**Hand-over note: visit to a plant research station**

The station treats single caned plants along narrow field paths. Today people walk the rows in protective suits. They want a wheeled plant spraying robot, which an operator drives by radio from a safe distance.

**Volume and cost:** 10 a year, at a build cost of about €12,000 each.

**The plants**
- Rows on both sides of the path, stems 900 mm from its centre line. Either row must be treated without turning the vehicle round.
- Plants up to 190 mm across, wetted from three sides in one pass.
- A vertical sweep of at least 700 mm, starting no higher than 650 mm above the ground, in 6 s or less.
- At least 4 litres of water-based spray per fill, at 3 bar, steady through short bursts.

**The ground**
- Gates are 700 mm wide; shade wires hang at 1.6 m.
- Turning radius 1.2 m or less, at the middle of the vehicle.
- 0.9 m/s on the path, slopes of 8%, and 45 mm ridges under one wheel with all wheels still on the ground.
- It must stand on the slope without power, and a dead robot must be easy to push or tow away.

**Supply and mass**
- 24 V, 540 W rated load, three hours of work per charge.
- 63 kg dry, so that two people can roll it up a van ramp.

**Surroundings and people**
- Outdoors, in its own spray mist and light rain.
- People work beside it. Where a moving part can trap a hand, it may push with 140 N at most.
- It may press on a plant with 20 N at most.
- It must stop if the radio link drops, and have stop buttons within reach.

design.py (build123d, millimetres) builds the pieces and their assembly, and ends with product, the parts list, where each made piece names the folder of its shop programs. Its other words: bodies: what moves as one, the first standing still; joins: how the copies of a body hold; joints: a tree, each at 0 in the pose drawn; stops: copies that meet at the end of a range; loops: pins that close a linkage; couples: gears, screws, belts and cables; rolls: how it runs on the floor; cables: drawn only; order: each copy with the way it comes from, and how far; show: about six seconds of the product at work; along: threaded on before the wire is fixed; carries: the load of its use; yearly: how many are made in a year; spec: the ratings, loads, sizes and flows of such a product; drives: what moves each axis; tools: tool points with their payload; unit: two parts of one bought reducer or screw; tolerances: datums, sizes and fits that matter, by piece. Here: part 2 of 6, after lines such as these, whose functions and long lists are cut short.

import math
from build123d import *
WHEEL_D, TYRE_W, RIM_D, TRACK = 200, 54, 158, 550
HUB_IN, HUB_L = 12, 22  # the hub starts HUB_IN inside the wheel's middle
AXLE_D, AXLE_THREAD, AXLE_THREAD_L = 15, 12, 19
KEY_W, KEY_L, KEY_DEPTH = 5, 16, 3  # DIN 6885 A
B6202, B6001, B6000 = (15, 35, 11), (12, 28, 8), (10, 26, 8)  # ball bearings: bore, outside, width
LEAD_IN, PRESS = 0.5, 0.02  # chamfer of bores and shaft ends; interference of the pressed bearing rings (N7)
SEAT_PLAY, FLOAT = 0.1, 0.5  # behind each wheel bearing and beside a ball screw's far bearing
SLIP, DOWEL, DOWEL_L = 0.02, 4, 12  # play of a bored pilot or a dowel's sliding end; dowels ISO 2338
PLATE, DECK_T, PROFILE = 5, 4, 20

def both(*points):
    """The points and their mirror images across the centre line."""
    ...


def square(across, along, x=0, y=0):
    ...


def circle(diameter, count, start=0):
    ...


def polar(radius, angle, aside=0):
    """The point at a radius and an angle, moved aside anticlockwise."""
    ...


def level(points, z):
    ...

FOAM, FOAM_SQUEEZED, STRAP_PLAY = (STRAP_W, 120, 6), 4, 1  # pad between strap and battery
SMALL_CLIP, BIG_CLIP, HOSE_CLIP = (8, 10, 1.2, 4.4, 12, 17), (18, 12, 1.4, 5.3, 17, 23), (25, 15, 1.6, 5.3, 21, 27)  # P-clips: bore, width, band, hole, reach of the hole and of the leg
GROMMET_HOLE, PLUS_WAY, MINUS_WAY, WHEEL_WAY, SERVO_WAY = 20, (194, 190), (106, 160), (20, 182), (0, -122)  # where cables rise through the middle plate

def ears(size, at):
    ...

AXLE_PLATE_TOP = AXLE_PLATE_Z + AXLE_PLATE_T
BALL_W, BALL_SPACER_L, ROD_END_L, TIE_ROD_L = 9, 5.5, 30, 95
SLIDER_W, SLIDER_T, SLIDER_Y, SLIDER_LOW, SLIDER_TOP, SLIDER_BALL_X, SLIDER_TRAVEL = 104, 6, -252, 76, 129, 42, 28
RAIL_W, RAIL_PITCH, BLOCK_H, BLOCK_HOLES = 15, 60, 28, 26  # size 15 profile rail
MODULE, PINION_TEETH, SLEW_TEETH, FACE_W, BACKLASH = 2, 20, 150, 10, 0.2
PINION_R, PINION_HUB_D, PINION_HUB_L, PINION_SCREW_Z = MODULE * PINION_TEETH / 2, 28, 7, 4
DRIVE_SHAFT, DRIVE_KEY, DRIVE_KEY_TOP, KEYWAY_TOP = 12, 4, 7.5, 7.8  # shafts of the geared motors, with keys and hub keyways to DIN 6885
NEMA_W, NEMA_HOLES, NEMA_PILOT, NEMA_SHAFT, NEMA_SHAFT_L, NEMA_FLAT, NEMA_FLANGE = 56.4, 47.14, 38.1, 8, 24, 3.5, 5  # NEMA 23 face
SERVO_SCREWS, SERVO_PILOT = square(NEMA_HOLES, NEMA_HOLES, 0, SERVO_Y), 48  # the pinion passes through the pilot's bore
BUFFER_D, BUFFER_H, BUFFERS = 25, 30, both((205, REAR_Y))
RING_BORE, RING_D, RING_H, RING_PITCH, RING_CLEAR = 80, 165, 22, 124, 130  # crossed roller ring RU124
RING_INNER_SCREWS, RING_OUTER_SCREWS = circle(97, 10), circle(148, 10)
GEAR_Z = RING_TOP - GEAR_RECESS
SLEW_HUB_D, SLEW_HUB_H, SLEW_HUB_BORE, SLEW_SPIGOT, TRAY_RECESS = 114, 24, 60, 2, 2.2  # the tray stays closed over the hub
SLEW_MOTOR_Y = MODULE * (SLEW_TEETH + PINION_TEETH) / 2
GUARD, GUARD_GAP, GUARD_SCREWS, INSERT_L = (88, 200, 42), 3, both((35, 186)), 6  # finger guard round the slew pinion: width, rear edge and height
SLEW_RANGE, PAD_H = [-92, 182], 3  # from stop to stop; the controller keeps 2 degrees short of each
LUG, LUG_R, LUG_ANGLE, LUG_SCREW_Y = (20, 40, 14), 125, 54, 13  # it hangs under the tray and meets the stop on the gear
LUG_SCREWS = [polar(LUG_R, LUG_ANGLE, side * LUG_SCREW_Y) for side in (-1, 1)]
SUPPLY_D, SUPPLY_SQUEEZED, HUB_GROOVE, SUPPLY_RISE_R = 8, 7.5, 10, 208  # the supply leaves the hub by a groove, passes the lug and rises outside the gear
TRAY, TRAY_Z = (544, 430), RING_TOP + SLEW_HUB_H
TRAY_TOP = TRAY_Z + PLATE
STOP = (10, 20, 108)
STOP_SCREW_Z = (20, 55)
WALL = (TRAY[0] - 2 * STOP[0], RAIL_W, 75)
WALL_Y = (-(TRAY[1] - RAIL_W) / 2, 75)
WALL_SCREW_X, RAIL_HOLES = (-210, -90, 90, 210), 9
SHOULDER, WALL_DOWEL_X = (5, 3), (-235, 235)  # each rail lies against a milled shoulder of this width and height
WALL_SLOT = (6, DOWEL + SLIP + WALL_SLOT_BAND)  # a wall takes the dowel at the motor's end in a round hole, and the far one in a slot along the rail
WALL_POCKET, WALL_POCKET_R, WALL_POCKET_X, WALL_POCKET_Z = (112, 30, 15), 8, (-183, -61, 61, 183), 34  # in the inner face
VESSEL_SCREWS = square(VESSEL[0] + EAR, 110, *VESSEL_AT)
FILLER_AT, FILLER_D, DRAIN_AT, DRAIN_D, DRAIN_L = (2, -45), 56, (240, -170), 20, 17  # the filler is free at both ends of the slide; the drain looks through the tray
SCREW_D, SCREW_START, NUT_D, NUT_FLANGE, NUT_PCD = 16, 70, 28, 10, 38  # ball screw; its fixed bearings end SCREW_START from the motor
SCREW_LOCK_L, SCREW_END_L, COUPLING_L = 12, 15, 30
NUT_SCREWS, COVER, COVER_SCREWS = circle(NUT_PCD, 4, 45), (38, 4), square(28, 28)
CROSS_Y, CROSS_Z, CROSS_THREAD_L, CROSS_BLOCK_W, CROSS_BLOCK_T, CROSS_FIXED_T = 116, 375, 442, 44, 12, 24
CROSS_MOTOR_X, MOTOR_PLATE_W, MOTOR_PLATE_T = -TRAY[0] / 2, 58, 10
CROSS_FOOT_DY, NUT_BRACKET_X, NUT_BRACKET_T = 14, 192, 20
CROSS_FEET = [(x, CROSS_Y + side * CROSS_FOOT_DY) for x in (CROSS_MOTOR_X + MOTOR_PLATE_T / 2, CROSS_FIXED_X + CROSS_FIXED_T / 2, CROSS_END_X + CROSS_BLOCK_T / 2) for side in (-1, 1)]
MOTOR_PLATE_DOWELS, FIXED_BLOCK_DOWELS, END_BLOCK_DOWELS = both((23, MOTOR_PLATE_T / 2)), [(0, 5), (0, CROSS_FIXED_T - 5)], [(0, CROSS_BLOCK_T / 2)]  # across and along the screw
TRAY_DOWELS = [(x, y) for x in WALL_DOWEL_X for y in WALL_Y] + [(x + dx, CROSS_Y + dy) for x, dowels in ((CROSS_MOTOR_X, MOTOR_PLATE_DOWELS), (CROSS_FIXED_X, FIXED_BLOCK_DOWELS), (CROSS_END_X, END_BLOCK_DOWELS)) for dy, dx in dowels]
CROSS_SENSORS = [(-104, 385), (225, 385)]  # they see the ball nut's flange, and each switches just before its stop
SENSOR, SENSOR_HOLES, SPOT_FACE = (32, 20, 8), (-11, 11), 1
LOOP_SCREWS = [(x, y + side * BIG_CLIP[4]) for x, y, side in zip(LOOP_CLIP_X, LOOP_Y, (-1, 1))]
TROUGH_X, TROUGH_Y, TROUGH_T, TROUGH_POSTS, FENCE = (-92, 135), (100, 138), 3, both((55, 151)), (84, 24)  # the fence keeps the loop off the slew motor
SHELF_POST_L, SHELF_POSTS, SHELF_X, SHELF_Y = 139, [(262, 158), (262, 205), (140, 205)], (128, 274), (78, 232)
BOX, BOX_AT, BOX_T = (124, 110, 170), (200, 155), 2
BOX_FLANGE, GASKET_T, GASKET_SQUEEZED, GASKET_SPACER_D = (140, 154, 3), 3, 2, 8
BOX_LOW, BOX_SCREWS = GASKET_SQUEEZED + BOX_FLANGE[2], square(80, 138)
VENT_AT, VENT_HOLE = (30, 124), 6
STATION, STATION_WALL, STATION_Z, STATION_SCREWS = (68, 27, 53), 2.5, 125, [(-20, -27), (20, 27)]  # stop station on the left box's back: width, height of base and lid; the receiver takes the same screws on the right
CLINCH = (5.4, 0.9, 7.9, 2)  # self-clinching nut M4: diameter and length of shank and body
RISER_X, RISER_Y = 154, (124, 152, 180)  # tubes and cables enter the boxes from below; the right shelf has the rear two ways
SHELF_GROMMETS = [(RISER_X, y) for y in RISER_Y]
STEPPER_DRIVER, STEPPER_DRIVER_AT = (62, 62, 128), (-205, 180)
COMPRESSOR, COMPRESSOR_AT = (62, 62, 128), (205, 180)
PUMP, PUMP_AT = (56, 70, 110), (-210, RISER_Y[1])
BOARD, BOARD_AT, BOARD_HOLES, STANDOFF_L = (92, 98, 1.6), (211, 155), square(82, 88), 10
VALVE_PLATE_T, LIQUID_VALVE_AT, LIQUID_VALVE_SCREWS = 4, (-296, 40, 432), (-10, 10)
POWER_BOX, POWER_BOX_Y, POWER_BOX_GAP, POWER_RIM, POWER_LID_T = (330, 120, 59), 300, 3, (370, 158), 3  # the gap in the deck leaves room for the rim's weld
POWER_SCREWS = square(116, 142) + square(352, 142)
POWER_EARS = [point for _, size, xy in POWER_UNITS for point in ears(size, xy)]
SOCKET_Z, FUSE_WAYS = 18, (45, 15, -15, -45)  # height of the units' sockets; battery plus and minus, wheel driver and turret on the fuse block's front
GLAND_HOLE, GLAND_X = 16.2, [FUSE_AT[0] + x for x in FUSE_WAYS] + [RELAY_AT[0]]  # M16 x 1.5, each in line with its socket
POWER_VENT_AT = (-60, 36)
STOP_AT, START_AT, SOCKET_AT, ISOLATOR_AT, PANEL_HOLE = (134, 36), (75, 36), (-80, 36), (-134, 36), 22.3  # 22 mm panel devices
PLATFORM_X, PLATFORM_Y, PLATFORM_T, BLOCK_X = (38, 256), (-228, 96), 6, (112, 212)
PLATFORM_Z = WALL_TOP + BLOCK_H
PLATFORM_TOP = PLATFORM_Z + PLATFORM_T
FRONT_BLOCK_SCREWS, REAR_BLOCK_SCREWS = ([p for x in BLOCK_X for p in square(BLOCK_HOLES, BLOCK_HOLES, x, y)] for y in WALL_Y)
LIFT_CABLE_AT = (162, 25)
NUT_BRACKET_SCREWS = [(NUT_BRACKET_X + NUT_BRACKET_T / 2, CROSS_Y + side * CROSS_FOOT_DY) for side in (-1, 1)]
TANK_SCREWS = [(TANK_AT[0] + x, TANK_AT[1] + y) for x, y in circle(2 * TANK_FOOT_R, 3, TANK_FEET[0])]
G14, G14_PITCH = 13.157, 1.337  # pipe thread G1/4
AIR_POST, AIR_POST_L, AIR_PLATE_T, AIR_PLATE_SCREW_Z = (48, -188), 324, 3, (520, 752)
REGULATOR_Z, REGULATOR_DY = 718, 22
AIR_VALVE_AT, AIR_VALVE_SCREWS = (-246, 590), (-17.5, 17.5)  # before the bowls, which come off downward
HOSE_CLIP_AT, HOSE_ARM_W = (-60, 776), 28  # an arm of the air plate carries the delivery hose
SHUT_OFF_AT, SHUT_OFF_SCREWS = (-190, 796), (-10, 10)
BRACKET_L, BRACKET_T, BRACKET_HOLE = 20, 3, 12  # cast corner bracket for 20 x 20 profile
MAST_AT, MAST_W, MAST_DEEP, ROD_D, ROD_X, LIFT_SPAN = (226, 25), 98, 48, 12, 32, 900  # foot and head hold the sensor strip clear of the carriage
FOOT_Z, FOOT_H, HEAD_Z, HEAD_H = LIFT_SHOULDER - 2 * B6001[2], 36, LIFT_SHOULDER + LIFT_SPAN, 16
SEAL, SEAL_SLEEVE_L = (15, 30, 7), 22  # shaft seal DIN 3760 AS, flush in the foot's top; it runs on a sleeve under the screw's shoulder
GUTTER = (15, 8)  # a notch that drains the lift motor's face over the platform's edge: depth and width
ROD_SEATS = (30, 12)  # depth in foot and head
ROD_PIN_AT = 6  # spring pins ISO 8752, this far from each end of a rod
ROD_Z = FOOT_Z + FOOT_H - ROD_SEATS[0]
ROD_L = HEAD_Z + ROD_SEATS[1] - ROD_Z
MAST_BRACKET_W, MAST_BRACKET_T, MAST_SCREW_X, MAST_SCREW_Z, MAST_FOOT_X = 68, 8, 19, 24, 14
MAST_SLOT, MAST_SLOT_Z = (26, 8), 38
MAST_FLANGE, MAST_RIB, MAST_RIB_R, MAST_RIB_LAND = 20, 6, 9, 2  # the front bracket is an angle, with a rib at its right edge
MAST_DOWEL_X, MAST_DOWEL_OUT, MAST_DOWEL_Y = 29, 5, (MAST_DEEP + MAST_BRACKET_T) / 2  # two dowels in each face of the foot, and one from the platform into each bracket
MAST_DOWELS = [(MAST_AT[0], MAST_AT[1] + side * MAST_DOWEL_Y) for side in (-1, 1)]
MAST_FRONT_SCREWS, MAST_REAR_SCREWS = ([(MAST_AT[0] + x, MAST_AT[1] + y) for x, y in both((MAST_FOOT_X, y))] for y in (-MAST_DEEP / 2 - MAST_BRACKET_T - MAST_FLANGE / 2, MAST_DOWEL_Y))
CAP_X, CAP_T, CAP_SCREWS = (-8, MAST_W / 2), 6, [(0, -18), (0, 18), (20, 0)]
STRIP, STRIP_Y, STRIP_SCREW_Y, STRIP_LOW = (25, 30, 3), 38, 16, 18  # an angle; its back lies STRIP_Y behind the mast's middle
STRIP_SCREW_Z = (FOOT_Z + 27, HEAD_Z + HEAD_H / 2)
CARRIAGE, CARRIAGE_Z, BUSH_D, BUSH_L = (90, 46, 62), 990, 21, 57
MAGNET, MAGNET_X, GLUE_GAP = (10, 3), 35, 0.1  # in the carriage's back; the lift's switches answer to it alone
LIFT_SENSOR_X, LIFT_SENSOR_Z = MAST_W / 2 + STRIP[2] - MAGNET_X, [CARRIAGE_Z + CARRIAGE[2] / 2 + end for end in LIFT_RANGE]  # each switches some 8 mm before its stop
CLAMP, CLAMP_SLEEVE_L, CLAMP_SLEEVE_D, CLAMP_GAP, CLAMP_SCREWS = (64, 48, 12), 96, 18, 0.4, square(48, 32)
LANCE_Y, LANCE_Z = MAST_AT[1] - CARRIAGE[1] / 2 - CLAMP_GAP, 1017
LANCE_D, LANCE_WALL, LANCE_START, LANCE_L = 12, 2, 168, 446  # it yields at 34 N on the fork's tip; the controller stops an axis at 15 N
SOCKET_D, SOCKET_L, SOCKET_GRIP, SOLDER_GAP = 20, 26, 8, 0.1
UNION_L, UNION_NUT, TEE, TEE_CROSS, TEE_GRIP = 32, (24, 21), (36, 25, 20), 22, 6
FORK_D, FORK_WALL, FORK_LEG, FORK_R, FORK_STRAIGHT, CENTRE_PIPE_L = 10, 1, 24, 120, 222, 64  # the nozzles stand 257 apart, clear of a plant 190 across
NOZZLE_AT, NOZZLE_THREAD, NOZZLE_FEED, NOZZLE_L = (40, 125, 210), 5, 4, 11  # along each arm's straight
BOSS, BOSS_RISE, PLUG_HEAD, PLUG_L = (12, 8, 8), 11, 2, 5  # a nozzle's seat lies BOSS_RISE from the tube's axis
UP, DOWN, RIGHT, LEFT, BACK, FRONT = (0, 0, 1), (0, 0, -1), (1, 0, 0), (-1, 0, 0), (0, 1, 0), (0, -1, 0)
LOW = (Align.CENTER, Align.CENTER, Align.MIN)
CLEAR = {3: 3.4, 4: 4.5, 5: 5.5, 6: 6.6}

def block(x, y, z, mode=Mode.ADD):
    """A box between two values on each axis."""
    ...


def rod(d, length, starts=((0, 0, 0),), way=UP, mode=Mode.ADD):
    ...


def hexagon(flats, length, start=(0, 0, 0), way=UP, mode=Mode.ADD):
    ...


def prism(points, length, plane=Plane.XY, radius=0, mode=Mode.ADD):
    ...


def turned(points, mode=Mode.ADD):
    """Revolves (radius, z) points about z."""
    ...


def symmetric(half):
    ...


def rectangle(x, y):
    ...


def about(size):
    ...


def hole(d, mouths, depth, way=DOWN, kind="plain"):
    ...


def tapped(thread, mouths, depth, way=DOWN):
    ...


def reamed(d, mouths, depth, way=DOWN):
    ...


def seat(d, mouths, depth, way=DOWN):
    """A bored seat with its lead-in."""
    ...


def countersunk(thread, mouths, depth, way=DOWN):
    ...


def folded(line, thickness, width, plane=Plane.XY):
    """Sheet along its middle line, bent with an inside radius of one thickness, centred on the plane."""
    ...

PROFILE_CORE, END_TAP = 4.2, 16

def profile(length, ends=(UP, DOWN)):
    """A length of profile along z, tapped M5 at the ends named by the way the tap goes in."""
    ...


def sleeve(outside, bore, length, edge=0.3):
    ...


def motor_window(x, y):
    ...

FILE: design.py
def make_pinion_guard():
    """Hangs from the tray to just above the base plate, and fills the nips on both sides of the mesh."""
    wide, rear, high = GUARD
    clear = MODULE * (SLEW_TEETH + 2) / 2 + GUARD_GAP
    with BuildPart() as guard:
        with BuildSketch():
            Polygon(*rectangle(about(wide), (0, rear)), align=None)
            Circle(clear, mode=Mode.SUBTRACT)
            with Locations((0, SLEW_MOTOR_Y)):
                Circle(PINION_R + MODULE + GUARD_GAP, mode=Mode.SUBTRACT)
        extrude(amount=high)
        fillet(guard.edges().filter_by(Axis.Z).filter_by(lambda edge: edge.length > high - 1 and abs(edge.center().X) > 5), 1.5)
        hole(5, level(GUARD_SCREWS, high), INSERT_L + 2)  # for heat-set inserts M4
        hole(7, both((NEMA_HOLES / 2, SLEW_MOTOR_Y + NEMA_HOLES / 2, high)), 2)  # room for the tips of the motor's screws
    return guard.part


# ======== Turret
def make_tray():
    with BuildPart() as tray:
        prism(rectangle(about(TRAY[0]), about(TRAY[1])), PLATE, radius=2)
        seat(RING_BORE, [(0, 0, 0)], TRAY_RECESS, UP)  # the hub's recess, the motor's pilot and the dowels are cut in one set-up
        seat(NEMA_PILOT + SLIP, [(0, SLEW_MOTOR_Y, 0)], PLATE, UP)
        reamed(DOWEL - PRESS, level(TRAY_DOWELS, 0), PLATE, UP)
        motor_window(*MAST_AT)
        hole(GROMMET_HOLE, [(*polar(SUPPLY_RISE_R, LUG_ANGLE), PLATE)], PLATE)
        hole(DRAIN_D + 4, [(*DRAIN_AT, PLATE)], PLATE)
        countersunk(5, level(RING_INNER_SCREWS + LUG_SCREWS, PLATE), PLATE)
        countersunk(5, level([(x, y) for x in WALL_SCREW_X for y in WALL_Y] + both(*SHELF_POSTS) + TROUGH_POSTS, 0), PLATE, UP)
        hole(CLEAR[5], level(CROSS_FEET[2:], PLATE), PLATE)
        hole(CLEAR[4], level(CROSS_FEET[:2] + GUARD_SCREWS, PLATE), PLATE)
        tapped(5, level(square(NEMA_HOLES, NEMA_HOLES, 0, SLEW_MOTOR_Y), PLATE), PLATE)
        tapped(4, level(VESSEL_SCREWS + ears(STEPPER_DRIVER, STEPPER_DRIVER_AT) + ears(COMPRESSOR, COMPRESSOR_AT), PLATE), PLATE)
    return tray.part


DOWEL_DEPTH = DOWEL_L - PLATE + 2


def rail_wall(inward):
    """The rail's middle is y = 0; shoulder and pockets lie on the side of inward."""
    (length, thick, high), (long, tall, deep) = WALL, WALL_POCKET
    inner = inward * (thick / 2 + SHOULDER[0])
    block(about(length), about(thick), (0, high))
    block(about(length), (inward * thick / 2, inner), (0, high + SHOULDER[1]))
    with BuildSketch(*[Plane((x, inner, WALL_POCKET_Z), RIGHT, (0, inward, 0)) for x in WALL_POCKET_X]) as pockets:
        RectangleRounded(long, tall, WALL_POCKET_R)
    extrude(pockets.sketch, deep, dir=(0, -inward, 0), mode=Mode.SUBTRACT)
    tapped(4, [((k - RAIL_HOLES // 2) * RAIL_PITCH, 0, high) for k in range(RAIL_HOLES)], 12)
    tapped(5, [(x, 0, 0) for x in WALL_SCREW_X], END_TAP, UP)
    reamed(DOWEL + SLIP, [(WALL_DOWEL_X[0], 0, 0)], DOWEL_DEPTH, UP)
    with BuildSketch(Plane((WALL_DOWEL_X[1], 0, 0))) as slot:
        SlotOverall(*WALL_SLOT)
    extrude(slot.sketch, DOWEL_DEPTH, dir=UP, mode=Mode.SUBTRACT)
    chamfer(edges(Select.LAST).group_by(Axis.Z)[0], LEAD_IN)
    for end, way in ((length / 2, LEFT), (-length / 2, RIGHT)):
        tapped(5, [(end, 0, z) for z in STOP_SCREW_Z], END_TAP, way)


def make_front_wall():
    with BuildPart() as wall:
        rail_wall(1)
    return wall.part


def make_rear_wall():
    with BuildPart() as wall:
        rail_wall(-1)
        hole(GROMMET_HOLE, [(-RISER_X, WALL[1] / 2, WALL_POCKET_Z)], PLATE, FRONT)  # for the suction tube
        tapped(3, [(x + dx, WALL[1] / 2, z - TRAY_TOP) for x, z in CROSS_SENSORS for dx in SENSOR_HOLES], 8, FRONT)
    return wall.part


def make_rail_stop():
    with BuildPart() as stop:
        block((0, STOP[0]), about(STOP[1]), (0, STOP[2]))
        hole(CLEAR[5], [(STOP[0], 0, z) for z in STOP_SCREW_Z], STOP[0], LEFT)
    return stop.part


def fixed_bearing_seat(thick):
    """Seat of two 6001 from z = 0, with the cover's screws."""
    seat(B6001[1], [(0, 0, 0)], 2 * B6001[2], UP)
    hole(22, [(0, 0, 0)], thick, UP)
    tapped(4, level(COVER_SCREWS, 0), 11, UP)


def far_bearing_seat(thick):
    """Seat of a 6000 from z = 0; its outer ring is pressed against the shoulder, and the wall behind it passes only the journal."""
    seat(B6000[1] - PRESS, [(0, 0, 0)], B6000[2], UP)
    hole(22, [(0, 0, 0)], B6000[2] + 1, UP, "pocket")
    hole(B6000[0] + 2, [(0, 0, 0)], thick, UP)


def cross_feet(thread, thick, dowels):
    tapped(thread, both((CROSS_FOOT_DY, TRAY_TOP - CROSS_Z, thick / 2)), 15, BACK)
    reamed(DOWEL + SLIP, [(x, TRAY_TOP - CROSS_Z, z) for x, z in dowels], DOWEL_DEPTH, BACK)


def make_cross_fixed_block():
    with BuildPart() as housing:
        block(about(CROSS_BLOCK_W), (TRAY_TOP - CROSS_Z, CROSS_BLOCK_W / 2), (0, CROSS_FIXED_T))
        fixed_bearing_seat(CROSS_FIXED_T)
        cross_feet(5, CROSS_FIXED_T, FIXED_BLOCK_DOWELS)
    return housing.part


def make_cross_end_block():
    with BuildPart() as housing:
        block(about(CROSS_BLOCK_W), (TRAY_TOP - CROSS_Z, CROSS_BLOCK_W / 2), (0, CROSS_BLOCK_T))
        far_bearing_seat(CROSS_BLOCK_T)
        cross_feet(5, CROSS_BLOCK_T, END_BLOCK_DOWELS)
    return housing.part


def make_cross_motor_plate():
    with BuildPart() as plate:
        block(about(MOTOR_PLATE_W), (TRAY_TOP - CROSS_Z, MOTOR_PLATE_W / 2), (0, MOTOR_PLATE_T))
        seat(NEMA_PILOT + SLIP, [(0, 0, 0)], MOTOR_PLATE_T, UP)
        tapped(5, level(square(NEMA_HOLES, NEMA_HOLES), 0), MOTOR_PLATE_T, UP)
        cross_feet(4, MOTOR_PLATE_T, MOTOR_PLATE_DOWELS)
    return plate.part


def make_nut_bracket():
    top = PLATFORM_Z - CROSS_Z
    with BuildPart() as bracket:
        block(about(CROSS_BLOCK_W), (-CROSS_BLOCK_W / 2, top), (0, NUT_BRACKET_T))
        seat(NUT_D + 0.3, [(0, 0, NUT_BRACKET_T)], NUT_BRACKET_T)  # the nut finds the screw's height before its flange is tightened
        tapped(5, level(NUT_SCREWS, NUT_BRACKET_T), 14)
        tapped(5, both((CROSS_FOOT_DY, top, NUT_BRACKET_T / 2)), END_TAP, FRONT)
    return bracket.part


def make_bearing_cover():
    with BuildPart() as cover:
        prism(rectangle(about(COVER[0]), about(COVER[0])), COVER[1], radius=4)
        hole(24, [(0, 0, COVER[1])], COVER[1])
        hole(CLEAR[4], level(COVER_SCREWS, COVER[1]), COVER[1])
    return cover.part


def make_shelf_post():
    with BuildPart() as post:
        profile(SHELF_POST_L)
    return post.part


def make_loop_trough():
    """The loop's fixed leg rolls on it; two ears reach back to its posts."""
    (left, right), (front, rear), (post, post_y), half = TROUGH_X, TROUGH_Y, TROUGH_POSTS[0], TROUGH_T / 2
    notch, root, back = FENCE[0] / 2 + TROUGH_T, rear - 2 * TROUGH_T, post_y + PROFILE / 2
    with BuildPart() as trough:
        prism([(left, front), (right, front), (right, rear), (post + 12, rear), (post + 12, back), (notch, back), (notch, root), (-notch, root), (-notch, back), (left, back)], TROUGH_T, radius=1.5)
        folded([(root - TROUGH_T, half), (rear + half, half), (rear + half, FENCE[1])], TROUGH_T, FENCE[0], Plane.YZ)
        rod(CLEAR[5], TROUGH_T, level(TROUGH_POSTS, 0), UP, Mode.SUBTRACT)
        tapped(5, level(LOOP_SCREWS[1:], TROUGH_T), TROUGH_T)
    return trough.part


def box_screws(side):
    return [(side * BOX_AT[0] + x, BOX_AT[1] + y) for x, y in BOX_SCREWS]


def shelf(side, grommets):
    prism(rectangle([side * x for x in SHELF_X], SHELF_Y), PLATE, radius=3)
    countersunk(5, [(side * x, y, PLATE) for x, y in SHELF_POSTS], PLATE)
    tapped(4, level(box_screws(side), PLATE), PLATE)
    hole(GROMMET_HOLE, [(side * x, y, PLATE) for x, y in grommets], PLATE)


def make_left_shelf():
    with BuildPart() as plate:
        shelf(-1, SHELF_GROMMETS)
        tapped(4, level(ears(PUMP, PUMP_AT), PLATE), PLATE)
    return plate.part


def make_right_shelf():
    with BuildPart() as plate:
        shelf(1, SHELF_GROMMETS[1:])
        tapped(3, [(BOARD_AT[0] + x, BOARD_AT[1] + y, PLATE) for x, y in BOARD_HOLES], PLATE)
    return plate.part


def make_box_shell():
    """Front and sides. Shell, lid and flange are TIG welded all round into one tight hood."""
    half, top = BOX_T / 2, BOX[2] - BOX_T
    side, front = BOX[0] / 2 - half, half - BOX[1] / 2
    with BuildPart() as shell:
        folded(symmetric([(side, BOX[1] / 2 - BOX_T), (side, front)]), BOX_T, top - BOX_LOW, Plane.XY.offset((top + BOX_LOW) / 2))
        fillet(shell.edges().filter_by(Axis.X).group_by(Axis.Z)[-1].group_by(Axis.Y)[-1], BOX_T)  # follows the lid's bend
        rod(VENT_HOLE, BOX_T, [(VENT_AT[0], -BOX[1] / 2, VENT_AT[1])], BACK, Mode.SUBTRACT)
    return shell.part


def make_box_lid():
    """Top and back; it lies on the shell's edges."""
    back, top = (BOX[1] - BOX_T) / 2, BOX[2] - BOX_T / 2
    with BuildPart() as lid:
        folded([(-BOX[1] / 2, top), (back, top), (back, BOX_LOW)], BOX_T, BOX[0], Plane.YZ)
        fillet(lid.edges().filter_by(Axis.Z).group_by(Axis.Y)[0], 2 * BOX_T)  # follows the shell's bends
        rod(CLINCH[0], BOX_T, [(-x, BOX[1] / 2, STATION_Z + z) for x, z in STATION_SCREWS], FRONT, Mode.SUBTRACT)
    return lid.part


def box_frame(outside, box, thick, holes, screws):
    prism(rectangle(about(outside[0]), about(outside[1])), thick, radius=3)
    prism(rectangle(about(box[0] - 2 * BOX_T), about(box[1] - 2 * BOX_T)), thick, radius=BOX_T, mode=Mode.SUBTRACT)
    hole(holes, level(screws, thick), thick)


def make_box_flange():
    with BuildPart() as flange:
        box_frame(BOX_FLANGE, BOX, BOX_FLANGE[2], CLEAR[4], BOX_SCREWS)
    return flange.part


def make_box_gasket():
    """Closed-cell EPDM; four spacers in its holes set the squeeze."""
    with BuildPart() as gasket:
        box_frame(BOX_FLANGE, BOX, GASKET_T, GASKET_SPACER_D, BOX_SCREWS)
    return gasket.part


def make_valve_plate():
    """Drawn flat: its x is the product's y, its y the height."""
    _, y, z = LIQUID_VALVE_AT
    back = WALL_Y[1] + STOP[1] / 2
    with BuildPart() as plate:
        prism([(back - 22, TRAY_TOP + 8), (back, TRAY_TOP + 8), (back, z + 22), (y - 20, z + 22), (y - 20, z - 22)], VALVE_PLATE_T, radius=3)
        hole(CLEAR[5], [(WALL_Y[1], TRAY_TOP + h, VALVE_PLATE_T) for h in STOP_SCREW_Z] + [(y + dy, z, VALVE_PLATE_T) for dy in LIQUID_VALVE_SCREWS], VALVE_PLATE_T)
    return plate.part


def make_controller_board():
    with BuildPart() as board:
        prism(rectangle(about(BOARD[0]), about(BOARD[1])), BOARD[2])
        hole(3.2, level(BOARD_HOLES, BOARD[2]), BOARD[2])
    return board.part


# ======== Power box
def make_power_box_shell():
    """Front and ends. Shell, floor and rim are TIG welded all round into one tight tub."""
    (long, wide, high), half = POWER_BOX, BOX_T / 2
    with BuildPart() as shell:
        folded(symmetric([(long / 2 - half, wide / 2 - BOX_T), (long / 2 - half, half - wide / 2)]), BOX_T, high - BOX_T, Plane.XY.offset((high + BOX_T) / 2))
        fillet(shell.edges().filter_by(Axis.X).group_by(Axis.Z)[0].group_by(Axis.Y)[-1], BOX_T)  # follows the floor's bend
        rod(GLAND_HOLE, BOX_T, [(x, -wide / 2, BOX_T + SOCKET_Z) for x in GLAND_X], BACK, Mode.SUBTRACT)
        rod(VENT_HOLE, BOX_T, [(POWER_VENT_AT[0], -wide / 2, POWER_VENT_AT[1])], BACK, Mode.SUBTRACT)
    return shell.part


def make_power_box_floor():
    """Floor and back; the shell stands on it."""
    (long, wide, high), half = POWER_BOX, BOX_T / 2
    with BuildPart() as floor:
        folded([(-wide / 2, half), (wide / 2 - half, half), (wide / 2 - half, high)], BOX_T, long, Plane.YZ)
        fillet(floor.edges().filter_by(Axis.Z).group_by(Axis.Y)[0], 2 * BOX_T)  # follows the shell's bends
        rod(CLINCH[0], BOX_T, level(POWER_EARS, 0), UP, Mode.SUBTRACT)
    return floor.part


def make_power_box_rim():
    with BuildPart() as rim:
        box_frame(POWER_RIM, POWER_BOX, BOX_T, CLEAR[4], POWER_SCREWS)
    return rim.part


def make_power_box_gasket():
    """Closed-cell EPDM; eight spacers in its holes set the squeeze."""
    with BuildPart() as gasket:
        box_frame(POWER_RIM, POWER_BOX, GASKET_T, GASKET_SPACER_D, POWER_SCREWS)
    return gasket.part


def make_power_box_lid():
    """It comes off upward, behind the base plate, and lays the fuses open."""
    with BuildPart() as lid:
        prism(rectangle(*map(about, POWER_RIM)), POWER_LID_T, radius=3)
        hole(CLEAR[4], level(POWER_SCREWS, POWER_LID_T), POWER_LID_T)
        hole(PANEL_HOLE, level([STOP_AT, START_AT, SOCKET_AT, ISOLATOR_AT], POWER_LID_T), POWER_LID_T)
    return lid.part


# ======== Platform and mast
def platform_outline():
    (left, right), (front, back), tab = PLATFORM_X, PLATFORM_Y, CROSS_Y + CROSS_BLOCK_W / 2
    with BuildSketch() as outline:
        Polygon((left, front), (right, front), (right, tab), (NUT_BRACKET_X - 22, tab), (NUT_BRACKET_X - 22, back), (left, back), align=None)
        fillet(outline.vertices(), 3)
        with Locations((right, MAST_AT[1])):
            SlotOverall(2 * GUTTER[0], GUTTER[1], mode=Mode.SUBTRACT)
    return outline.sketch


def make_platform():
    outline = platform_outline()
    with BuildPart() as plate:
        extrude(outline, PLATFORM_T, dir=UP)
        countersunk(4, level(REAR_BLOCK_SCREWS, PLATFORM_T), PLATFORM_T)  # the rear rail leads; the front blocks and the nut's bracket settle in clearance holes
        hole(CLEAR[4], level(FRONT_BLOCK_SCREWS, PLATFORM_T), PLATFORM_T)
        hole(CLEAR[5], level(NUT_BRACKET_SCREWS, PLATFORM_T), PLATFORM_T)
        hole(GROMMET_HOLE, [(*LIFT_CABLE_AT, PLATFORM_T)], PLATFORM_T)
        countersunk(5, [(*AIR_POST, 0)], PLATFORM_T, UP)
        countersunk(4, level(MAST_REAR_SCREWS, 0), PLATFORM_T, UP)
        seat(NEMA_PILOT + SLIP, [(*MAST_AT, 0)], PLATFORM_T, UP)  # the motor's pilot and the mast's dowels are cut in one set-up
        reamed(DOWEL - PRESS, level(MAST_DOWELS, 0), PLATFORM_T, UP)
        tapped(5, level(square(NEMA_HOLES, NEMA_HOLES, *MAST_AT) + MAST_FRONT_SCREWS + LOOP_SCREWS[:1] + [(AIR_POST[0] + PROFILE / 2 + BRACKET_HOLE, AIR_POST[1])], PLATFORM_T), PLATFORM_T)
        tapped(6, level(TANK_SCREWS, PLATFORM_T), PLATFORM_T)
    return plate.part


def make_air_post():
    with BuildPart() as post:
        profile(AIR_POST_L, ends=(UP,))
    return post.part


REGULATOR_SCREWS = [(AIR_POST[1] + side * REGULATOR_DY, REGULATOR_Z) for side in (-1, 1)]

def make_air_plate():
    """Drawn flat: its x is the product's y, its y the height."""
    y, front, (hose_y, hose_z) = AIR_POST[1], AIR_VALVE_AT[0] - 14, HOSE_CLIP_AT
    tip, low, high = hose_y + 8, hose_z - HOSE_ARM_W / 2, hose_z + HOSE_ARM_W / 2
    with BuildPart() as plate:
        prism([(front, 508), (y + 10, 508), (y + 10, 670), (y + 38, 698), (y + 38, 745), (y + 55, low), (tip, low), (tip, high), (y + 10, high), (y + 10, 815), (y - 12, 815), (y - 38, 760), (y - 38, 660), (front, 626)], AIR_PLATE_T, radius=3)
        hole(CLEAR[5], level([(y, z) for z in AIR_PLATE_SCREW_Z] + REGULATOR_SCREWS, AIR_PLATE_T), AIR_PLATE_T)
        tapped(3, level([(AIR_VALVE_AT[0] + 9, AIR_VALVE_AT[1] + z) for z in AIR_VALVE_SCREWS] + [(SHUT_OFF_AT[0], SHUT_OFF_AT[1] + z) for z in SHUT_OFF_SCREWS], AIR_PLATE_T), AIR_PLATE_T)
        tapped(5, [(hose_y - HOSE_CLIP[4], hose_z, AIR_PLATE_T)], AIR_PLATE_T)
    return plate.part


MAST_BRACKET_H, MAST_FIXING_Z = FOOT_Z + FOOT_H - PLATFORM_TOP, FOOT_Z + MAST_SCREW_Z - PLATFORM_TOP
MAST_SLOTS = both((MAST_SCREW_X, MAST_SLOT_Z))
MAST_RIB_EDGE = [(MAST_BRACKET_T, MAST_BRACKET_T + MAST_FLANGE), (MAST_BRACKET_H, MAST_BRACKET_T + MAST_RIB_LAND)]  # height and reach of the ends of its slant


def mast_web():
    """Drawn flat: its y is the height above the platform, and z = 0 lies on the foot. It stands on a milled edge; the dowels set the foot level and over the motor."""
    with BuildSketch() as web:
        Polygon(*rectangle(about(MAST_BRACKET_W), (0, MAST_BRACKET_H)), align=None)
        with Locations(*MAST_SLOTS):
            SlotOverall(*MAST_SLOT, rotation=90, mode=Mode.SUBTRACT)
    extrude(web.sketch, MAST_BRACKET_T, dir=UP)
    hole(CLEAR[5], both((MAST_SCREW_X, MAST_FIXING_Z, 0)), MAST_BRACKET_T, UP)
    reamed(DOWEL + SLIP, both((MAST_DOWEL_X, MAST_FIXING_Z, 0)), MAST_DOWEL_OUT + 1, UP)
    reamed(DOWEL + SLIP, [(0, 0, MAST_BRACKET_T / 2)], DOWEL_DEPTH, BACK)


def make_mast_bracket():
    """It stands behind the mast's foot."""
    with BuildPart() as bracket:
        mast_web()
        tapped(4, both((MAST_FOOT_X, 0, MAST_BRACKET_T / 2)), 14, BACK)
    return bracket.part


def make_mast_angle():
    """It stands before the mast's foot."""
    edge, thick, reach = MAST_BRACKET_W / 2, MAST_BRACKET_T, MAST_BRACKET_T + MAST_FLANGE
    with BuildPart() as angle:
        mast_web()
        block((-edge, edge), (0, thick), (thick, reach))
        prism([(thick, thick), (MAST_BRACKET_H, thick), *MAST_RIB_EDGE[::-1]], MAST_RIB + MAST_RIB_R, Plane.YZ.offset(edge - MAST_RIB - MAST_RIB_R))
        prism(rectangle((-edge, edge - MAST_RIB), (thick, 2 * MAST_BRACKET_H)), MAST_FLANGE, Plane.XY.offset(thick), MAST_RIB_R, Mode.SUBTRACT)  # the rib blends into the flange
        hole(CLEAR[5], both((MAST_FOOT_X, 0, thick + MAST_FLANGE / 2)), thick, BACK)
    return angle.part


ROD_SCREW_Z, ROD_PIN_Z = 14, (ROD_Z + ROD_PIN_AT, ROD_Z + ROD_L - ROD_PIN_AT)


def rod_seats(face, depth, way, screw_z):
    """Each rod stands on a shoulder. A cross pin keeps it from turning, and a set screw takes up the seat's play."""
    seat(ROD_D, both((ROD_X, 0, face)), depth, way)
    for side in (-1, 1):
        hole(SPRING_PIN_D, both((ROD_X, side * MAST_DEEP / 2, face + way[2] * (depth - ROD_PIN_AT))), MAST_DEEP / 2 - 4, (0, -side, 0))
        tapped(5, [(side * MAST_W / 2, 0, screw_z)], MAST_W / 2 - ROD_X - 2, (-side, 0, 0))


def make_mast_foot():
    with BuildPart() as foot:
        block(about(MAST_W), about(MAST_DEEP), (0, FOOT_H))
        fixed_bearing_seat(FOOT_H)
        seat(SEAL[1], [(0, 0, FOOT_H)], SEAL[2])
        rod_seats(FOOT_H, ROD_SEATS[0], DOWN, ROD_SCREW_Z)
        hole(6, both((ROD_X, 0, FOOT_H)), FOOT_H)  # drain and knock-out holes
        for face, way in ((MAST_DEEP / 2, FRONT), (-MAST_DEEP / 2, BACK)):
            tapped(5, both((MAST_SCREW_X, face, MAST_SCREW_Z)), 13, way)
            reamed(DOWEL - PRESS, both((MAST_DOWEL_X, face, MAST_SCREW_Z)), DOWEL_DEPTH, way)
        tapped(4, [(MAST_W / 2, STRIP_SCREW_Y, STRIP_SCREW_Z[0] - FOOT_Z)], 11, LEFT)
    return foot.part


def make_seal_sleeve():
    """The bearing nut clamps it between the screw's shoulder and the bearings."""
    with BuildPart() as runner:
        sleeve(SEAL[0], B6001[0], SEAL_SLEEVE_L)
        reamed(B6001[0], [(0, 0, SEAL_SLEEVE_L)], SEAL_SLEEVE_L)
    return runner.part


def make_mast_head():
    with BuildPart() as head:
        block(about(MAST_W), about(MAST_DEEP), (0, HEAD_H))
        far_bearing_seat(HEAD_H)
        rod_seats(0, ROD_SEATS[1], UP, HEAD_H / 2)
        tapped(4, level(CAP_SCREWS, 0), HEAD_H, UP)
        tapped(5, both((MAST_SCREW_X, -MAST_DEEP / 2, HEAD_H / 2)), 10, BACK)  # spare fixing holes, spaced like the foot's
        tapped(4, [(MAST_W / 2, STRIP_SCREW_Y, HEAD_H / 2)], 10, LEFT)
    return head.part


def make_mast_cap():
    with BuildPart() as cap:
        prism(rectangle(CAP_X, about(MAST_DEEP)), CAP_T, radius=3)
        countersunk(4, level(CAP_SCREWS, CAP_T), CAP_T)
    return cap.part


STRIP_L = HEAD_Z + HEAD_H - FOOT_Z - STRIP_LOW


def make_sensor_strip():
    """Its outer corner lies on the z axis."""
    (wide, deep, wall), low = STRIP, FOOT_Z + STRIP_LOW
    with BuildPart() as strip:
        prism([(0, 0), (wide, 0), (wide, wall), (wall, wall), (wall, deep), (0, deep)], STRIP_L)
        hole(CLEAR[4], [(0, STRIP_Y - STRIP_SCREW_Y, z - low) for z in STRIP_SCREW_Z], wall, RIGHT)
        tapped(3, [(LIFT_SENSOR_X, 0, z + dz - low) for z in LIFT_SENSOR_Z for dz in SENSOR_HOLES], wall, BACK)
    return strip.part


def make_carriage():
    wide, deep, high = CARRIAGE
    with BuildPart() as carriage:
        block(about(wide), about(deep), (0, high))
        seat(NUT_D, [(0, 0, 0)], high, UP)
        seat(BUSH_D + 0.02, both((ROD_X, 0, 0)), BUSH_L, UP)
        hole(ROD_D + 4, both((ROD_X, 0, 0)), high, UP)
        tapped(5, level(NUT_SCREWS, 0), 14, UP)
        hole(MAGNET[0] + GLUE_GAP, [(MAGNET_X, deep / 2, high / 2)], MAGNET[1], FRONT, "pocket")
        tapped(4, [(x, -deep / 2, LANCE_Z - CARRIAGE_Z + z) for x, z in CLAMP_SCREWS], 12, BACK)
        rod(LANCE_D, wide, [(-wide / 2, LANCE_Y - MAST_AT[1], LANCE_Z - CARRIAGE_Z)], RIGHT, Mode.SUBTRACT)  # bed for the lance
    return carriage.part


# ======== Lance and fork
def make_lance_clamp():
    """The cap that presses the lance into the carriage, with its back on z = 0; the lance's axis lies CLAMP_GAP above its face."""
    face = CLAMP[2]
    with BuildPart() as half:
        prism(rectangle(about(CLAMP[0]), about(CLAMP[1])), face, radius=6)
        prism(rectangle(about(CLAMP_SLEEVE_L), about(CLAMP_SLEEVE_D)), face, radius=2)
        rod(LANCE_D, CLAMP_SLEEVE_L, [(-CLAMP_SLEEVE_L / 2, 0, face + CLAMP_GAP)], RIGHT, Mode.SUBTRACT)
        hole(CLEAR[4], level(CLAMP_SCREWS, face), face)
    return half.part


def make_lance_tube():
    with BuildPart() as tube:
        rod(LANCE_D, LANCE_L)
        rod(LANCE_D - 2 * LANCE_WALL, LANCE_L, mode=Mode.SUBTRACT)
    return tube.part


PORT_DEPTH, WATERWAY = 14, 8


def make_lance_socket():
    with BuildPart() as socket:
        sleeve(SOCKET_D, WATERWAY, SOCKET_L, 1)
        tapped(G14, [(0, 0, 0)], PORT_DEPTH, UP)
        hole(LANCE_D + SOLDER_GAP, [(0, 0, SOCKET_L)], SOCKET_GRIP)
    return socket.part


def make_fork_tee():
    long, wide, high = TEE
    with BuildPart() as tee:
        block((0, long), about(wide), about(high))
        hole(WATERWAY, [(0, 0, 0)], long, RIGHT)
        hole(WATERWAY, [(TEE_CROSS, wide / 2, 0)], wide, FRONT)
        tapped(G14, [(0, 0, 0)], PORT_DEPTH, RIGHT)
        for mouth, way in (((TEE_CROSS, wide / 2, 0), FRONT), ((TEE_CROSS, -wide / 2, 0), BACK), ((long, 0, 0), LEFT)):
            hole(FORK_D + SOLDER_GAP, [mouth], TEE_GRIP, way, "pocket")
    return tee.part


def make_fork_arm():
    """Starts along y and bends to x; the nozzles look back at the middle."""
    reach = FORK_LEG + FORK_R
    with BuildPart() as arm:
        with BuildLine() as path:
            FilletPolyline((0, 0), (0, reach), (FORK_R + FORK_STRAIGHT, reach), radius=FORK_R)
        with BuildSketch(Plane.XZ):
            Circle(FORK_D / 2)
            Circle(FORK_D / 2 - FORK_WALL, mode=Mode.SUBTRACT)
        sweep(path=path.wire())
        rod(NOZZLE_FEED, FORK_D / 2, [(FORK_R + x, reach, 0) for x in NOZZLE_AT], FRONT, Mode.SUBTRACT)
    return arm.part


def make_nozzle_boss():
    """A saddle on the arm; the nozzle seals on its face, z = 0."""
    long, wide, high = BOSS
    with BuildPart() as boss:
        block(about(long), about(wide), (0, high))
        rod(FORK_D, long, [(-long / 2, 0, BOSS_RISE)], RIGHT, Mode.SUBTRACT)
        tapped(NOZZLE_THREAD, [(0, 0, 0)], high, UP)
    return boss.part


def make_centre_pipe():
    with BuildPart() as pipe:
        rod(FORK_D, CENTRE_PIPE_L)
        rod(FORK_D - 2 * FORK_WALL, CENTRE_PIPE_L, mode=Mode.SUBTRACT)
    return pipe.part


PLUG_R = (FORK_D - 2 * FORK_WALL - SOLDER_GAP) / 2
END_PLUG = [(0, -PLUG_HEAD), (FORK_D / 2 - LEAD_IN, -PLUG_HEAD), (FORK_D / 2, LEAD_IN - PLUG_HEAD), (FORK_D / 2, 0), (PLUG_R, 0), (PLUG_R, PLUG_L - LEAD_IN), (PLUG_R - LEAD_IN, PLUG_L), (0, PLUG_L)]


def make_end_plug():
    """It takes a flushing screw at the end of an arm, and the nozzle on the centre pipe."""
    with BuildPart() as plug:
        turned(END_PLUG)
        tapped(NOZZLE_THREAD, [(0, 0, PLUG_L)], PLUG_HEAD + PLUG_L)
    return plug.part


# ======== Bought: fasteners
HEADS = {"Cap screw": {3: (5.5, 3, 2.5), 4: (7, 4, 3), 5: (8.5, 5, 4), 6: (10, 6, 5)}, "Button screw": {3: (5.7, 1.65, 2), 4: (7.6, 2.2, 2.5), 5: (9.5, 2.75, 3), 6: (10.5, 3.3, 4)},
         "Countersunk screw": {4: (8.96, 2.48, 2.5), 5: (11.2, 3.1, 3)}, "Set screw": {4: (4, 4, 2), 5: (5, 3, 2.5)}}  # head diameter, height and key
STANDARDS = {"Cap screw": "ISO4762", "Button screw": "ISO7380", "Countersunk screw": "ISO10642", "Set screw": "ISO4026"}


def make_screw(kind, d, length):
    across, high, key = HEADS[kind][d]
    r, head = d / 2, across / 2
    crown = {"Cap screw": [(head, 0), (head, 0.9 * high), (0.9 * head, high)], "Button screw": [(head, 0), (head, 0.15 * high), (0.88 * head, 0.45 * high), (0.68 * head, 0.77 * high), (0.42 * head, high)],
             "Countersunk screw": [(head, 0)], "Set screw": []}[kind]
    neck, top = -high if kind == "Countersunk screw" else 0, crown[-1][1] if crown else 0
    with BuildPart() as screw:
        turned([(0, -length), (r - 0.12 * d, -length), (r, 0.12 * d - length), (r, neck), *crown, (0, top)])
        hexagon(key, 0.55 * high, (0, 0, top), DOWN, Mode.SUBTRACT)
    return screw.part


def make_nut(d, flats, high, collar=0):
    with BuildPart() as nut:
        hexagon(flats, high)
        if collar:
            turned([(0, high), (0.47 * flats, high), (0.4 * flats, high + collar), (0, high + collar)])
        rod(d, high + collar, mode=Mode.SUBTRACT)
    return nut.part


def make_ring(outside, bore, high):
    with BuildPart() as ring:
        rod(outside, high)
        rod(bore, high, mode=Mode.SUBTRACT)
    return ring.part


def make_shaft(d, length, way=UP):
    with BuildPart() as shaft:
        rod(d, length, way=way)
        chamfer(shaft.edges().filter_by(GeomType.CIRCLE), LEAD_IN)
    return shaft.part


def make_e_clip(groove, outside, thick):
    with BuildPart() as clip:
        rod(outside, thick)
        rod(groove, thick, mode=Mode.SUBTRACT)
        prism([(0, 0.38 * groove), (0, -0.38 * groove), (0.33 * groove, -0.42 * groove), (outside, -0.7 * groove), (outside, 0.7 * groove), (0.33 * groove, 0.42 * groove)], thick, mode=Mode.SUBTRACT)
    return clip.part


def make_key():
    with BuildPart() as key:
        with BuildSketch():
            SlotOverall(KEY_L, KEY_W)
        extrude(amount=KEY_W)
    return key.part


def make_slot_nut():
    """The profile's face lies on z = 0, the slot along x; the sprung ball bears on the slot's floor and keeps the nut where it is put."""
    with BuildPart() as nut:
        prism(symmetric([(3.7, -4.8), (5.2, -3.3), (5.2, -1.8), (2.95, -1.8), (2.95, -0.5)]), 15, Plane.YZ.offset(-5))
        rod(5, 5, way=DOWN, mode=Mode.SUBTRACT)
        with Locations((6.5, 0, -4.6)):
            Sphere(1.5)
    return nut.part


def make_dowel():
    r = DOWEL / 2
    with BuildPart() as dowel:
        turned([(0, 0), (r - 0.4, 0), (r, 0.4), (r, DOWEL_L - 0.4), (r - 0.4, DOWEL_L), (0, DOWEL_L)])
    return dowel.part


def make_corner_bracket():
    with BuildPart() as bracket:
        prism([(0, 0), (BRACKET_L, 0), (BRACKET_L, BRACKET_T), (BRACKET_T, BRACKET_L), (0, BRACKET_L)], 17, Plane.XZ.offset(-8.5))
        block((BRACKET_T, BRACKET_L), about(13), (BRACKET_T, BRACKET_L), Mode.SUBTRACT)
        rod(CLEAR[5], BRACKET_T, [(BRACKET_HOLE, 0, 0)], UP, Mode.SUBTRACT)
        rod(CLEAR[5], BRACKET_T, [(0, 0, BRACKET_HOLE)], RIGHT, Mode.SUBTRACT)
    return bracket.part


def make_grommet(panel, ways=((15, 0, 0),)):
    """Pushed in from above, its smaller lip first."""
    r = GROMMET_HOLE / 2
    with BuildPart() as grommet:
        turned([(0, -2), (r + 0.5, -2), (r + 1.5, 0), (r, 0), (r, panel), (r + 2.5, panel), (r + 1.5, panel + 2), (0, panel + 2)])
        for d, x, y in ways:
            rod(d, panel + 4, [(x, y, -2)], UP, Mode.SUBTRACT)
    return grommet.part


def make_vent():
    """Its cap lies on z = 0 and covers the membrane; the barb snaps behind the sheet."""
    r = VENT_HOLE / 2
    with BuildPart() as vent:
        turned([(0, 2.5), (4, 2.5), (5, 1.5), (5, 0), (r, 0), (r, -BOX_T), (r + 0.4, -BOX_T), (r - 0.4, -BOX_T - 2.5), (r - 1, -BOX_T - 2.5), (r - 1, 1), (0, 1)])
    return vent.part


def make_p_clip(size):
    """The cable runs along y; the screw stands at +x."""
    bore, wide, band, screw, reach, end = size
    centre = [(0, -wide / 2, bore / 2 + band)]
    with BuildPart() as clip:
        rod(bore + 2 * band, wide, centre, BACK)
        block((0, end), about(wide), (0, 2 * band))
        rod(bore, wide + 2, [(0, -wide / 2 - 1, bore / 2 + band)], BACK, Mode.SUBTRACT)
        rod(screw, 2 * band, [(reach, 0, 0)], UP, Mode.SUBTRACT)
    return clip.part


def make_clinch_nut():
    shank, shank_l, body, body_l = CLINCH
    with BuildPart() as nut:
        turned([(2, -shank_l), (shank / 2, -shank_l), (shank / 2, 0), (body / 2, 0), (body / 2, body_l), (2, body_l)])
    return nut.part


def make_insert():
    with BuildPart() as insert:
        turned([(2, 0), (2.5, 0), (2.5, -INSERT_L), (2, -INSERT_L)])
    return insert.part


def make_foam_pad():
    with BuildPart() as pad:
        block(about(FOAM[0]), about(FOAM[1]), (0, -FOAM[2]))
    return pad.part


def make_standoff():
    with BuildPart() as standoff:
        hexagon(5.5, STANDOFF_L)
        rod(3, PLATE, way=DOWN)
        rod(3, 7, [(0, 0, STANDOFF_L)], DOWN, Mode.SUBTRACT)
    return standoff.part


# ======== Bought: wheels, bearings and guides
def make_tyre():
    r, half = WHEEL_D / 2, TYRE_W / 2
    with BuildPart() as tyre:
        with BuildSketch(Plane.XZ):
            with BuildLine():
                Polyline((r - 11, half), (RIM_D / 2 + 2, half), (RIM_D / 2, half - 2), (RIM_D / 2, 2 - half), (RIM_D / 2 + 2, -half), (r - 11, -half))
                RadiusArc((r - 11, -half), (r - 1.5, 9 - half), -10)
                ThreePointArc((r - 1.5, 9 - half), (r, 0), (r - 1.5, half - 9))
                RadiusArc((r - 1.5, half - 9), (r - 11, half), -10)
            make_face()
            with Locations((r, -6), (r, 6)):
                Rectangle(4, 1.6, mode=Mode.SUBTRACT)
        revolve(axis=Axis.Z)
        sipes = [Rot(0, 0, 12 * k + 3 * side + 3) * Pos(r, 0, side * 16) * Rot(side * 30, 0, 0) for k in range(30) for side in (-1, 1)]
        with Locations(*sipes):
            Box(7, 1.8, 17, mode=Mode.SUBTRACT)
    return tyre.part


SPOKE_Z = (17, 26)


def make_wheel_dish():
    """The closed inner half of the rim, with the keyed hub."""
    r, hub = RIM_D / 2, HUB_L - HUB_IN
    with BuildPart() as dish:
        turned([(AXLE_D / 2, -HUB_IN), (20, -HUB_IN), (r - 12, -20), (r - 8, -24), (r, -24), (r, SPOKE_Z[0]), (r - 4, SPOKE_Z[0]), (r - 4, -14), (24, -5), (24, SPOKE_Z[0]), (15, SPOKE_Z[0]), (15, hub), (AXLE_D / 2, hub)])
        block((0, AXLE_D / 2 + 2.3), about(KEY_W), (-HUB_IN, hub), Mode.SUBTRACT)
    return dish.part


def make_wheel_spokes():
    """The outer half of the rim: five forked spokes."""
    r = RIM_D / 2
    with BuildPart() as spokes:
        with BuildSketch(Plane.XY.offset(SPOKE_Z[0])):
            Circle(r)
            Circle(r - 5, mode=Mode.SUBTRACT)
            RegularPolygon(31, 5)
            with PolarLocations(0, 5):
                Polygon((20, -5), (38, -5), (72, -26), (74, -20), (44, 0), (74, 20), (72, 26), (38, 5), (20, 5), align=None)
            Circle(15, mode=Mode.SUBTRACT)
        extrude(amount=SPOKE_Z[1] - SPOKE_Z[0])
    return spokes.part


def race(size):
    return size[0] + 0.32 * (size[1] - size[0])


def make_bearing_inner(size):
    return make_ring(race(size), size[0], size[2])


def make_bearing_outer(size):
    (_, outside, wide), inside = size, race(size) / 2 + 0.1
    lip = outside / 2 - 0.16 * (outside - size[0])
    with BuildPart() as ring:
        turned([(inside, 0.3), (lip, 0.3), (lip, 0), (outside / 2, 0), (outside / 2, wide), (lip, wide), (lip, wide - 0.3), (inside, wide - 0.3)])
    return ring.part


def make_shaft_seal():
    """Its closed face, with the dust lip, lies on z = 0."""
    r, outer, wide = SEAL[0] / 2, SEAL[1] / 2, SEAL[2]
    with BuildPart() as seal:
        turned([(r, 0), (outer - 0.5, 0), (outer, 0.7), (outer, wide - 0.7), (outer - 0.5, wide), (outer - 2, wide), (outer - 2, 2), (r + 2.2, 2), (r + 2.8, 5.5), (r + 1.6, 6.6), (r, 5), (r + 1.4, 2), (r, 0.7)])
    return seal.part


def make_guide_rod():
    with BuildPart() as guide:
        rod(ROD_D, ROD_L)
        chamfer(guide.edges().filter_by(GeomType.CIRCLE), LEAD_IN)
        rod(SPRING_PIN_D, ROD_D, [(0, -ROD_D / 2, z - ROD_Z) for z in ROD_PIN_Z], BACK, Mode.SUBTRACT)
    return guide.part


def make_flanged_bush(bore, outside, length, flange):
    """Moulded 0.08 larger than its seat, which closes its bore to E10; the flange lies on z = 0."""
    inner, outer = bore / 2 + 0.06, outside / 2 + 0.04
    with BuildPart() as bush:
        turned([(inner, 1), (flange / 2, 1), (flange / 2, 0), (outer, 0), (outer, 1 - length), (inner, 1 - length)])
    return bush.part


def make_buffer():
    with BuildPart() as buffer:
        rod(BUFFER_D, BUFFER_H, way=DOWN)
        rod(6, 9, way=DOWN, mode=Mode.SUBTRACT)
    return buffer.part


def make_pad():
    with BuildPart() as pad:
        turned([(0, 0), (5, 0), (4.2, -PAD_H), (0, -PAD_H)])
    return pad.part


def make_rod_end():
    with BuildPart() as body:
        rod(18, 6.75, [(0, -3.375, 0)], BACK)
        rod(10, ROD_END_L - 7.7, [(0, 0, -ROD_END_L)])
        hexagon(11, 5, (0, 0, -ROD_END_L))
        rod(6, 12, [(0, 0, -ROD_END_L)], UP, Mode.SUBTRACT)
        Sphere(6.38, mode=Mode.SUBTRACT)
    return body.part


def make_rod_end_ball():
    with BuildPart() as ball:
        Sphere(6.35)
        Box(13, BALL_W, 13, mode=Mode.INTERSECT)
        rod(6, BALL_W, [(0, -BALL_W / 2, 0)], BACK, Mode.SUBTRACT)
    return ball.part


def rail_section(length, play=0, mode=Mode.ADD):
    w, n, h = RAIL_W / 2 + play, 5.5 + play, RAIL_W
    prism(symmetric([(w, 0), (w, 0.45 * h), (n, 0.58 * h), (n, 0.68 * h), (w, 0.8 * h), (w, 0.95 * h + play), (w - 0.75, h + play)]), length, Plane.YZ.offset(-length / 2), mode=mode)


def rail_holes(count):
    return [(k - count // 2) * RAIL_PITCH for k in range(count)]


RAIL_SINK, BLOCK_GAP, BLOCK_W, BLOCK_STEEL, BLOCK_L = 5.3, 4.3, 34, 46, 61.4


def make_rail(length, count):
    with BuildPart() as rail:
        rail_section(length)
        with Locations(*[(x, 0, RAIL_W) for x in rail_holes(count)]):
            CounterBoreHole(CLEAR[4] / 2, 3.75, RAIL_SINK)
    return rail.part


def make_rail_block():
    with BuildPart() as carriage:
        block(about(BLOCK_STEEL), about(BLOCK_W), (BLOCK_GAP + 1, BLOCK_H))
        rail_section(BLOCK_L, 0.1, Mode.SUBTRACT)
        rod(4, 5, level(square(BLOCK_HOLES, BLOCK_HOLES), BLOCK_H), DOWN, Mode.SUBTRACT)
    return carriage.part


def make_rail_block_caps():
    with BuildPart() as caps:
        for side in (-1, 1):
            block((side * BLOCK_STEEL / 2, side * BLOCK_L / 2), about(BLOCK_W - 1), (BLOCK_GAP, BLOCK_H - 1))
        block(about(BLOCK_STEEL), about(BLOCK_W - 1), (BLOCK_GAP, BLOCK_GAP + 1))  # side seals
        rail_section(BLOCK_L, 0.15, Mode.SUBTRACT)
    return caps.part


def make_ring_outer():
    p, c = RING_PITCH / 2 + 0.25, RING_H / 2
    with BuildPart() as ring:
        turned([(p, 0), (RING_D / 2 - 1, 0), (RING_D / 2, 1), (RING_D / 2, RING_H - 1), (RING_D / 2 - 1, RING_H), (p, RING_H), (p, c + 6.2), (p + 6.2, c), (p, c - 6.2)])
        with Locations(*level(RING_OUTER_SCREWS, RING_H)):
            CounterBoreHole(CLEAR[5] / 2, 4.75, 5.4)
    return ring.part


def make_ring_inner():
    p, c = RING_PITCH / 2, RING_H / 2
    with BuildPart() as ring:
        turned([(RING_BORE / 2, 0), (p - 0.25, 0), (p - 0.25, c - 6.2), (p, c - 6.2), (p + 6.2, c), (p, c + 6.2), (p - 0.25, c + 6.2), (p - 0.25, RING_H), (RING_BORE / 2, RING_H)])
        rod(5, RING_H, level(RING_INNER_SCREWS, 0), UP, Mode.SUBTRACT)
    return ring.part


JOURNAL = 2 * B6001[2] + SCREW_LOCK_L


def make_ball_screw(length, shoulder=0):
    """Its fixed bearings end on z = 0 and its thread starts at the shoulder; the far journal slides in its bearing."""
    r, end, tip = SCREW_D / 2, shoulder + length - FLOAT, shoulder + length + B6000[2] + 3
    with BuildPart() as screw:
        turned([(0, -JOURNAL - SCREW_END_L), (5, -JOURNAL - SCREW_END_L), (5, -JOURNAL), (6, -JOURNAL), (6, shoulder), (r, shoulder), (r, end - 0.8), (r - 0.8, end), (5, end), (5, tip - LEAD_IN), (5 - LEAD_IN, tip), (0, tip)])
    return screw.part


def make_ball_nut():
    with BuildPart() as nut:
        rod(48, NUT_FLANGE)
        Box(40, 48, NUT_FLANGE, align=LOW, mode=Mode.INTERSECT)
        rod(NUT_D, 47, way=DOWN)
        rod(SCREW_D, 57, [(0, 0, NUT_FLANGE)], DOWN, Mode.SUBTRACT)
        rod(CLEAR[5], NUT_FLANGE, level(NUT_SCREWS + circle(NUT_PCD, 2, 90), 0), UP, Mode.SUBTRACT)
    return nut.part


def make_bearing_nut():
    with BuildPart() as nut:
        hexagon(19, 5)
        rod(17, 10)
        rod(12, 10, mode=Mode.SUBTRACT)
    return nut.part


def make_coupling():
    with BuildPart() as coupling:
        turned([(4, 0), (12.5, 0), (12.5, 10), (11, 10), (11, 20), (12.5, 20), (12.5, COUPLING_L), (5, COUPLING_L), (5, 14), (4, 14)])
        rod(5.5, 4, [(8, -10, 5), (8, -10, 25)], BACK, Mode.SUBTRACT)  # sockets of the two clamp screws
    return coupling.part


# ======== Bought: motors and electrics
def sockets(mouths, way):
    """Sockets for keyed plugs, sunk into a case."""
    with BuildSketch(*[Plane(origin=p, z_dir=way) for p in mouths]) as section:
        Polygon((-5, -4), (5, -4), (5, 2), (3, 4), (-5, 4), align=None)
    extrude(section.sketch, 5, dir=way, mode=Mode.SUBTRACT)


def nema_case(length, shaft=NEMA_SHAFT, pilot=NEMA_PILOT):
    """A NEMA 23 case behind z = 0, its corners relieved for the screws."""
    prism(rectangle(about(NEMA_W), about(NEMA_W)), length, Plane.XY.offset(-length), 4)
    with BuildSketch(Plane.XY.offset(-length)) as corners:
        with GridLocations(NEMA_W, NEMA_W, 2, 2):
            RectangleRounded(20, 20, 4)
    extrude(corners.sketch, length - NEMA_FLANGE, mode=Mode.SUBTRACT)
    rod(5.2, NEMA_FLANGE, level(square(NEMA_HOLES, NEMA_HOLES), 0), DOWN, Mode.SUBTRACT)
    rod(pilot, 1.6)
    rod(shaft + 0.1, 22, [(0, 0, 2)], DOWN, Mode.SUBTRACT)


STEPPER_L, GEARHEAD_L, SERVO_L = 88, 50, 48  # with encoder and brake; the slew motor is the lift's on a gearhead
SERVO_SHAFT_L, SLEW_SHAFT_L = AXLE_PLATE_TOP - SLIDER_TOP + FACE_W, TRAY_TOP - GEAR_Z


def make_stepper():
    with BuildPart() as motor:
        nema_case(STEPPER_L)
        sockets([(0, NEMA_W / 2, 12 - STEPPER_L)], FRONT)
    return motor.part


def make_geared_stepper():
    length = GEARHEAD_L + STEPPER_L
    with BuildPart() as motor:
        nema_case(length, DRIVE_SHAFT)
        turned([(NEMA_W / 2 - 1, -GEARHEAD_L), (NEMA_W, -GEARHEAD_L), (NEMA_W, 1 - GEARHEAD_L), (NEMA_W / 2 - 1, 1 - GEARHEAD_L)], Mode.SUBTRACT)  # seam between gearhead and motor
        sockets([(0, NEMA_W / 2, 12 - length)], FRONT)
    return motor.part


def make_servo():
    with BuildPart() as servo:
        nema_case(SERVO_L, DRIVE_SHAFT, SERVO_PILOT)
        sockets([(0, -NEMA_W / 2, -SERVO_L / 2)], BACK)
    return servo.part


def make_motor_shaft(length):
    with BuildPart() as shaft:
        rod(NEMA_SHAFT, length + 19.9, [(0, 0, -19.9)])
        block((NEMA_FLAT, NEMA_SHAFT), about(NEMA_SHAFT), (length - 17, length), Mode.SUBTRACT)
    return shaft.part
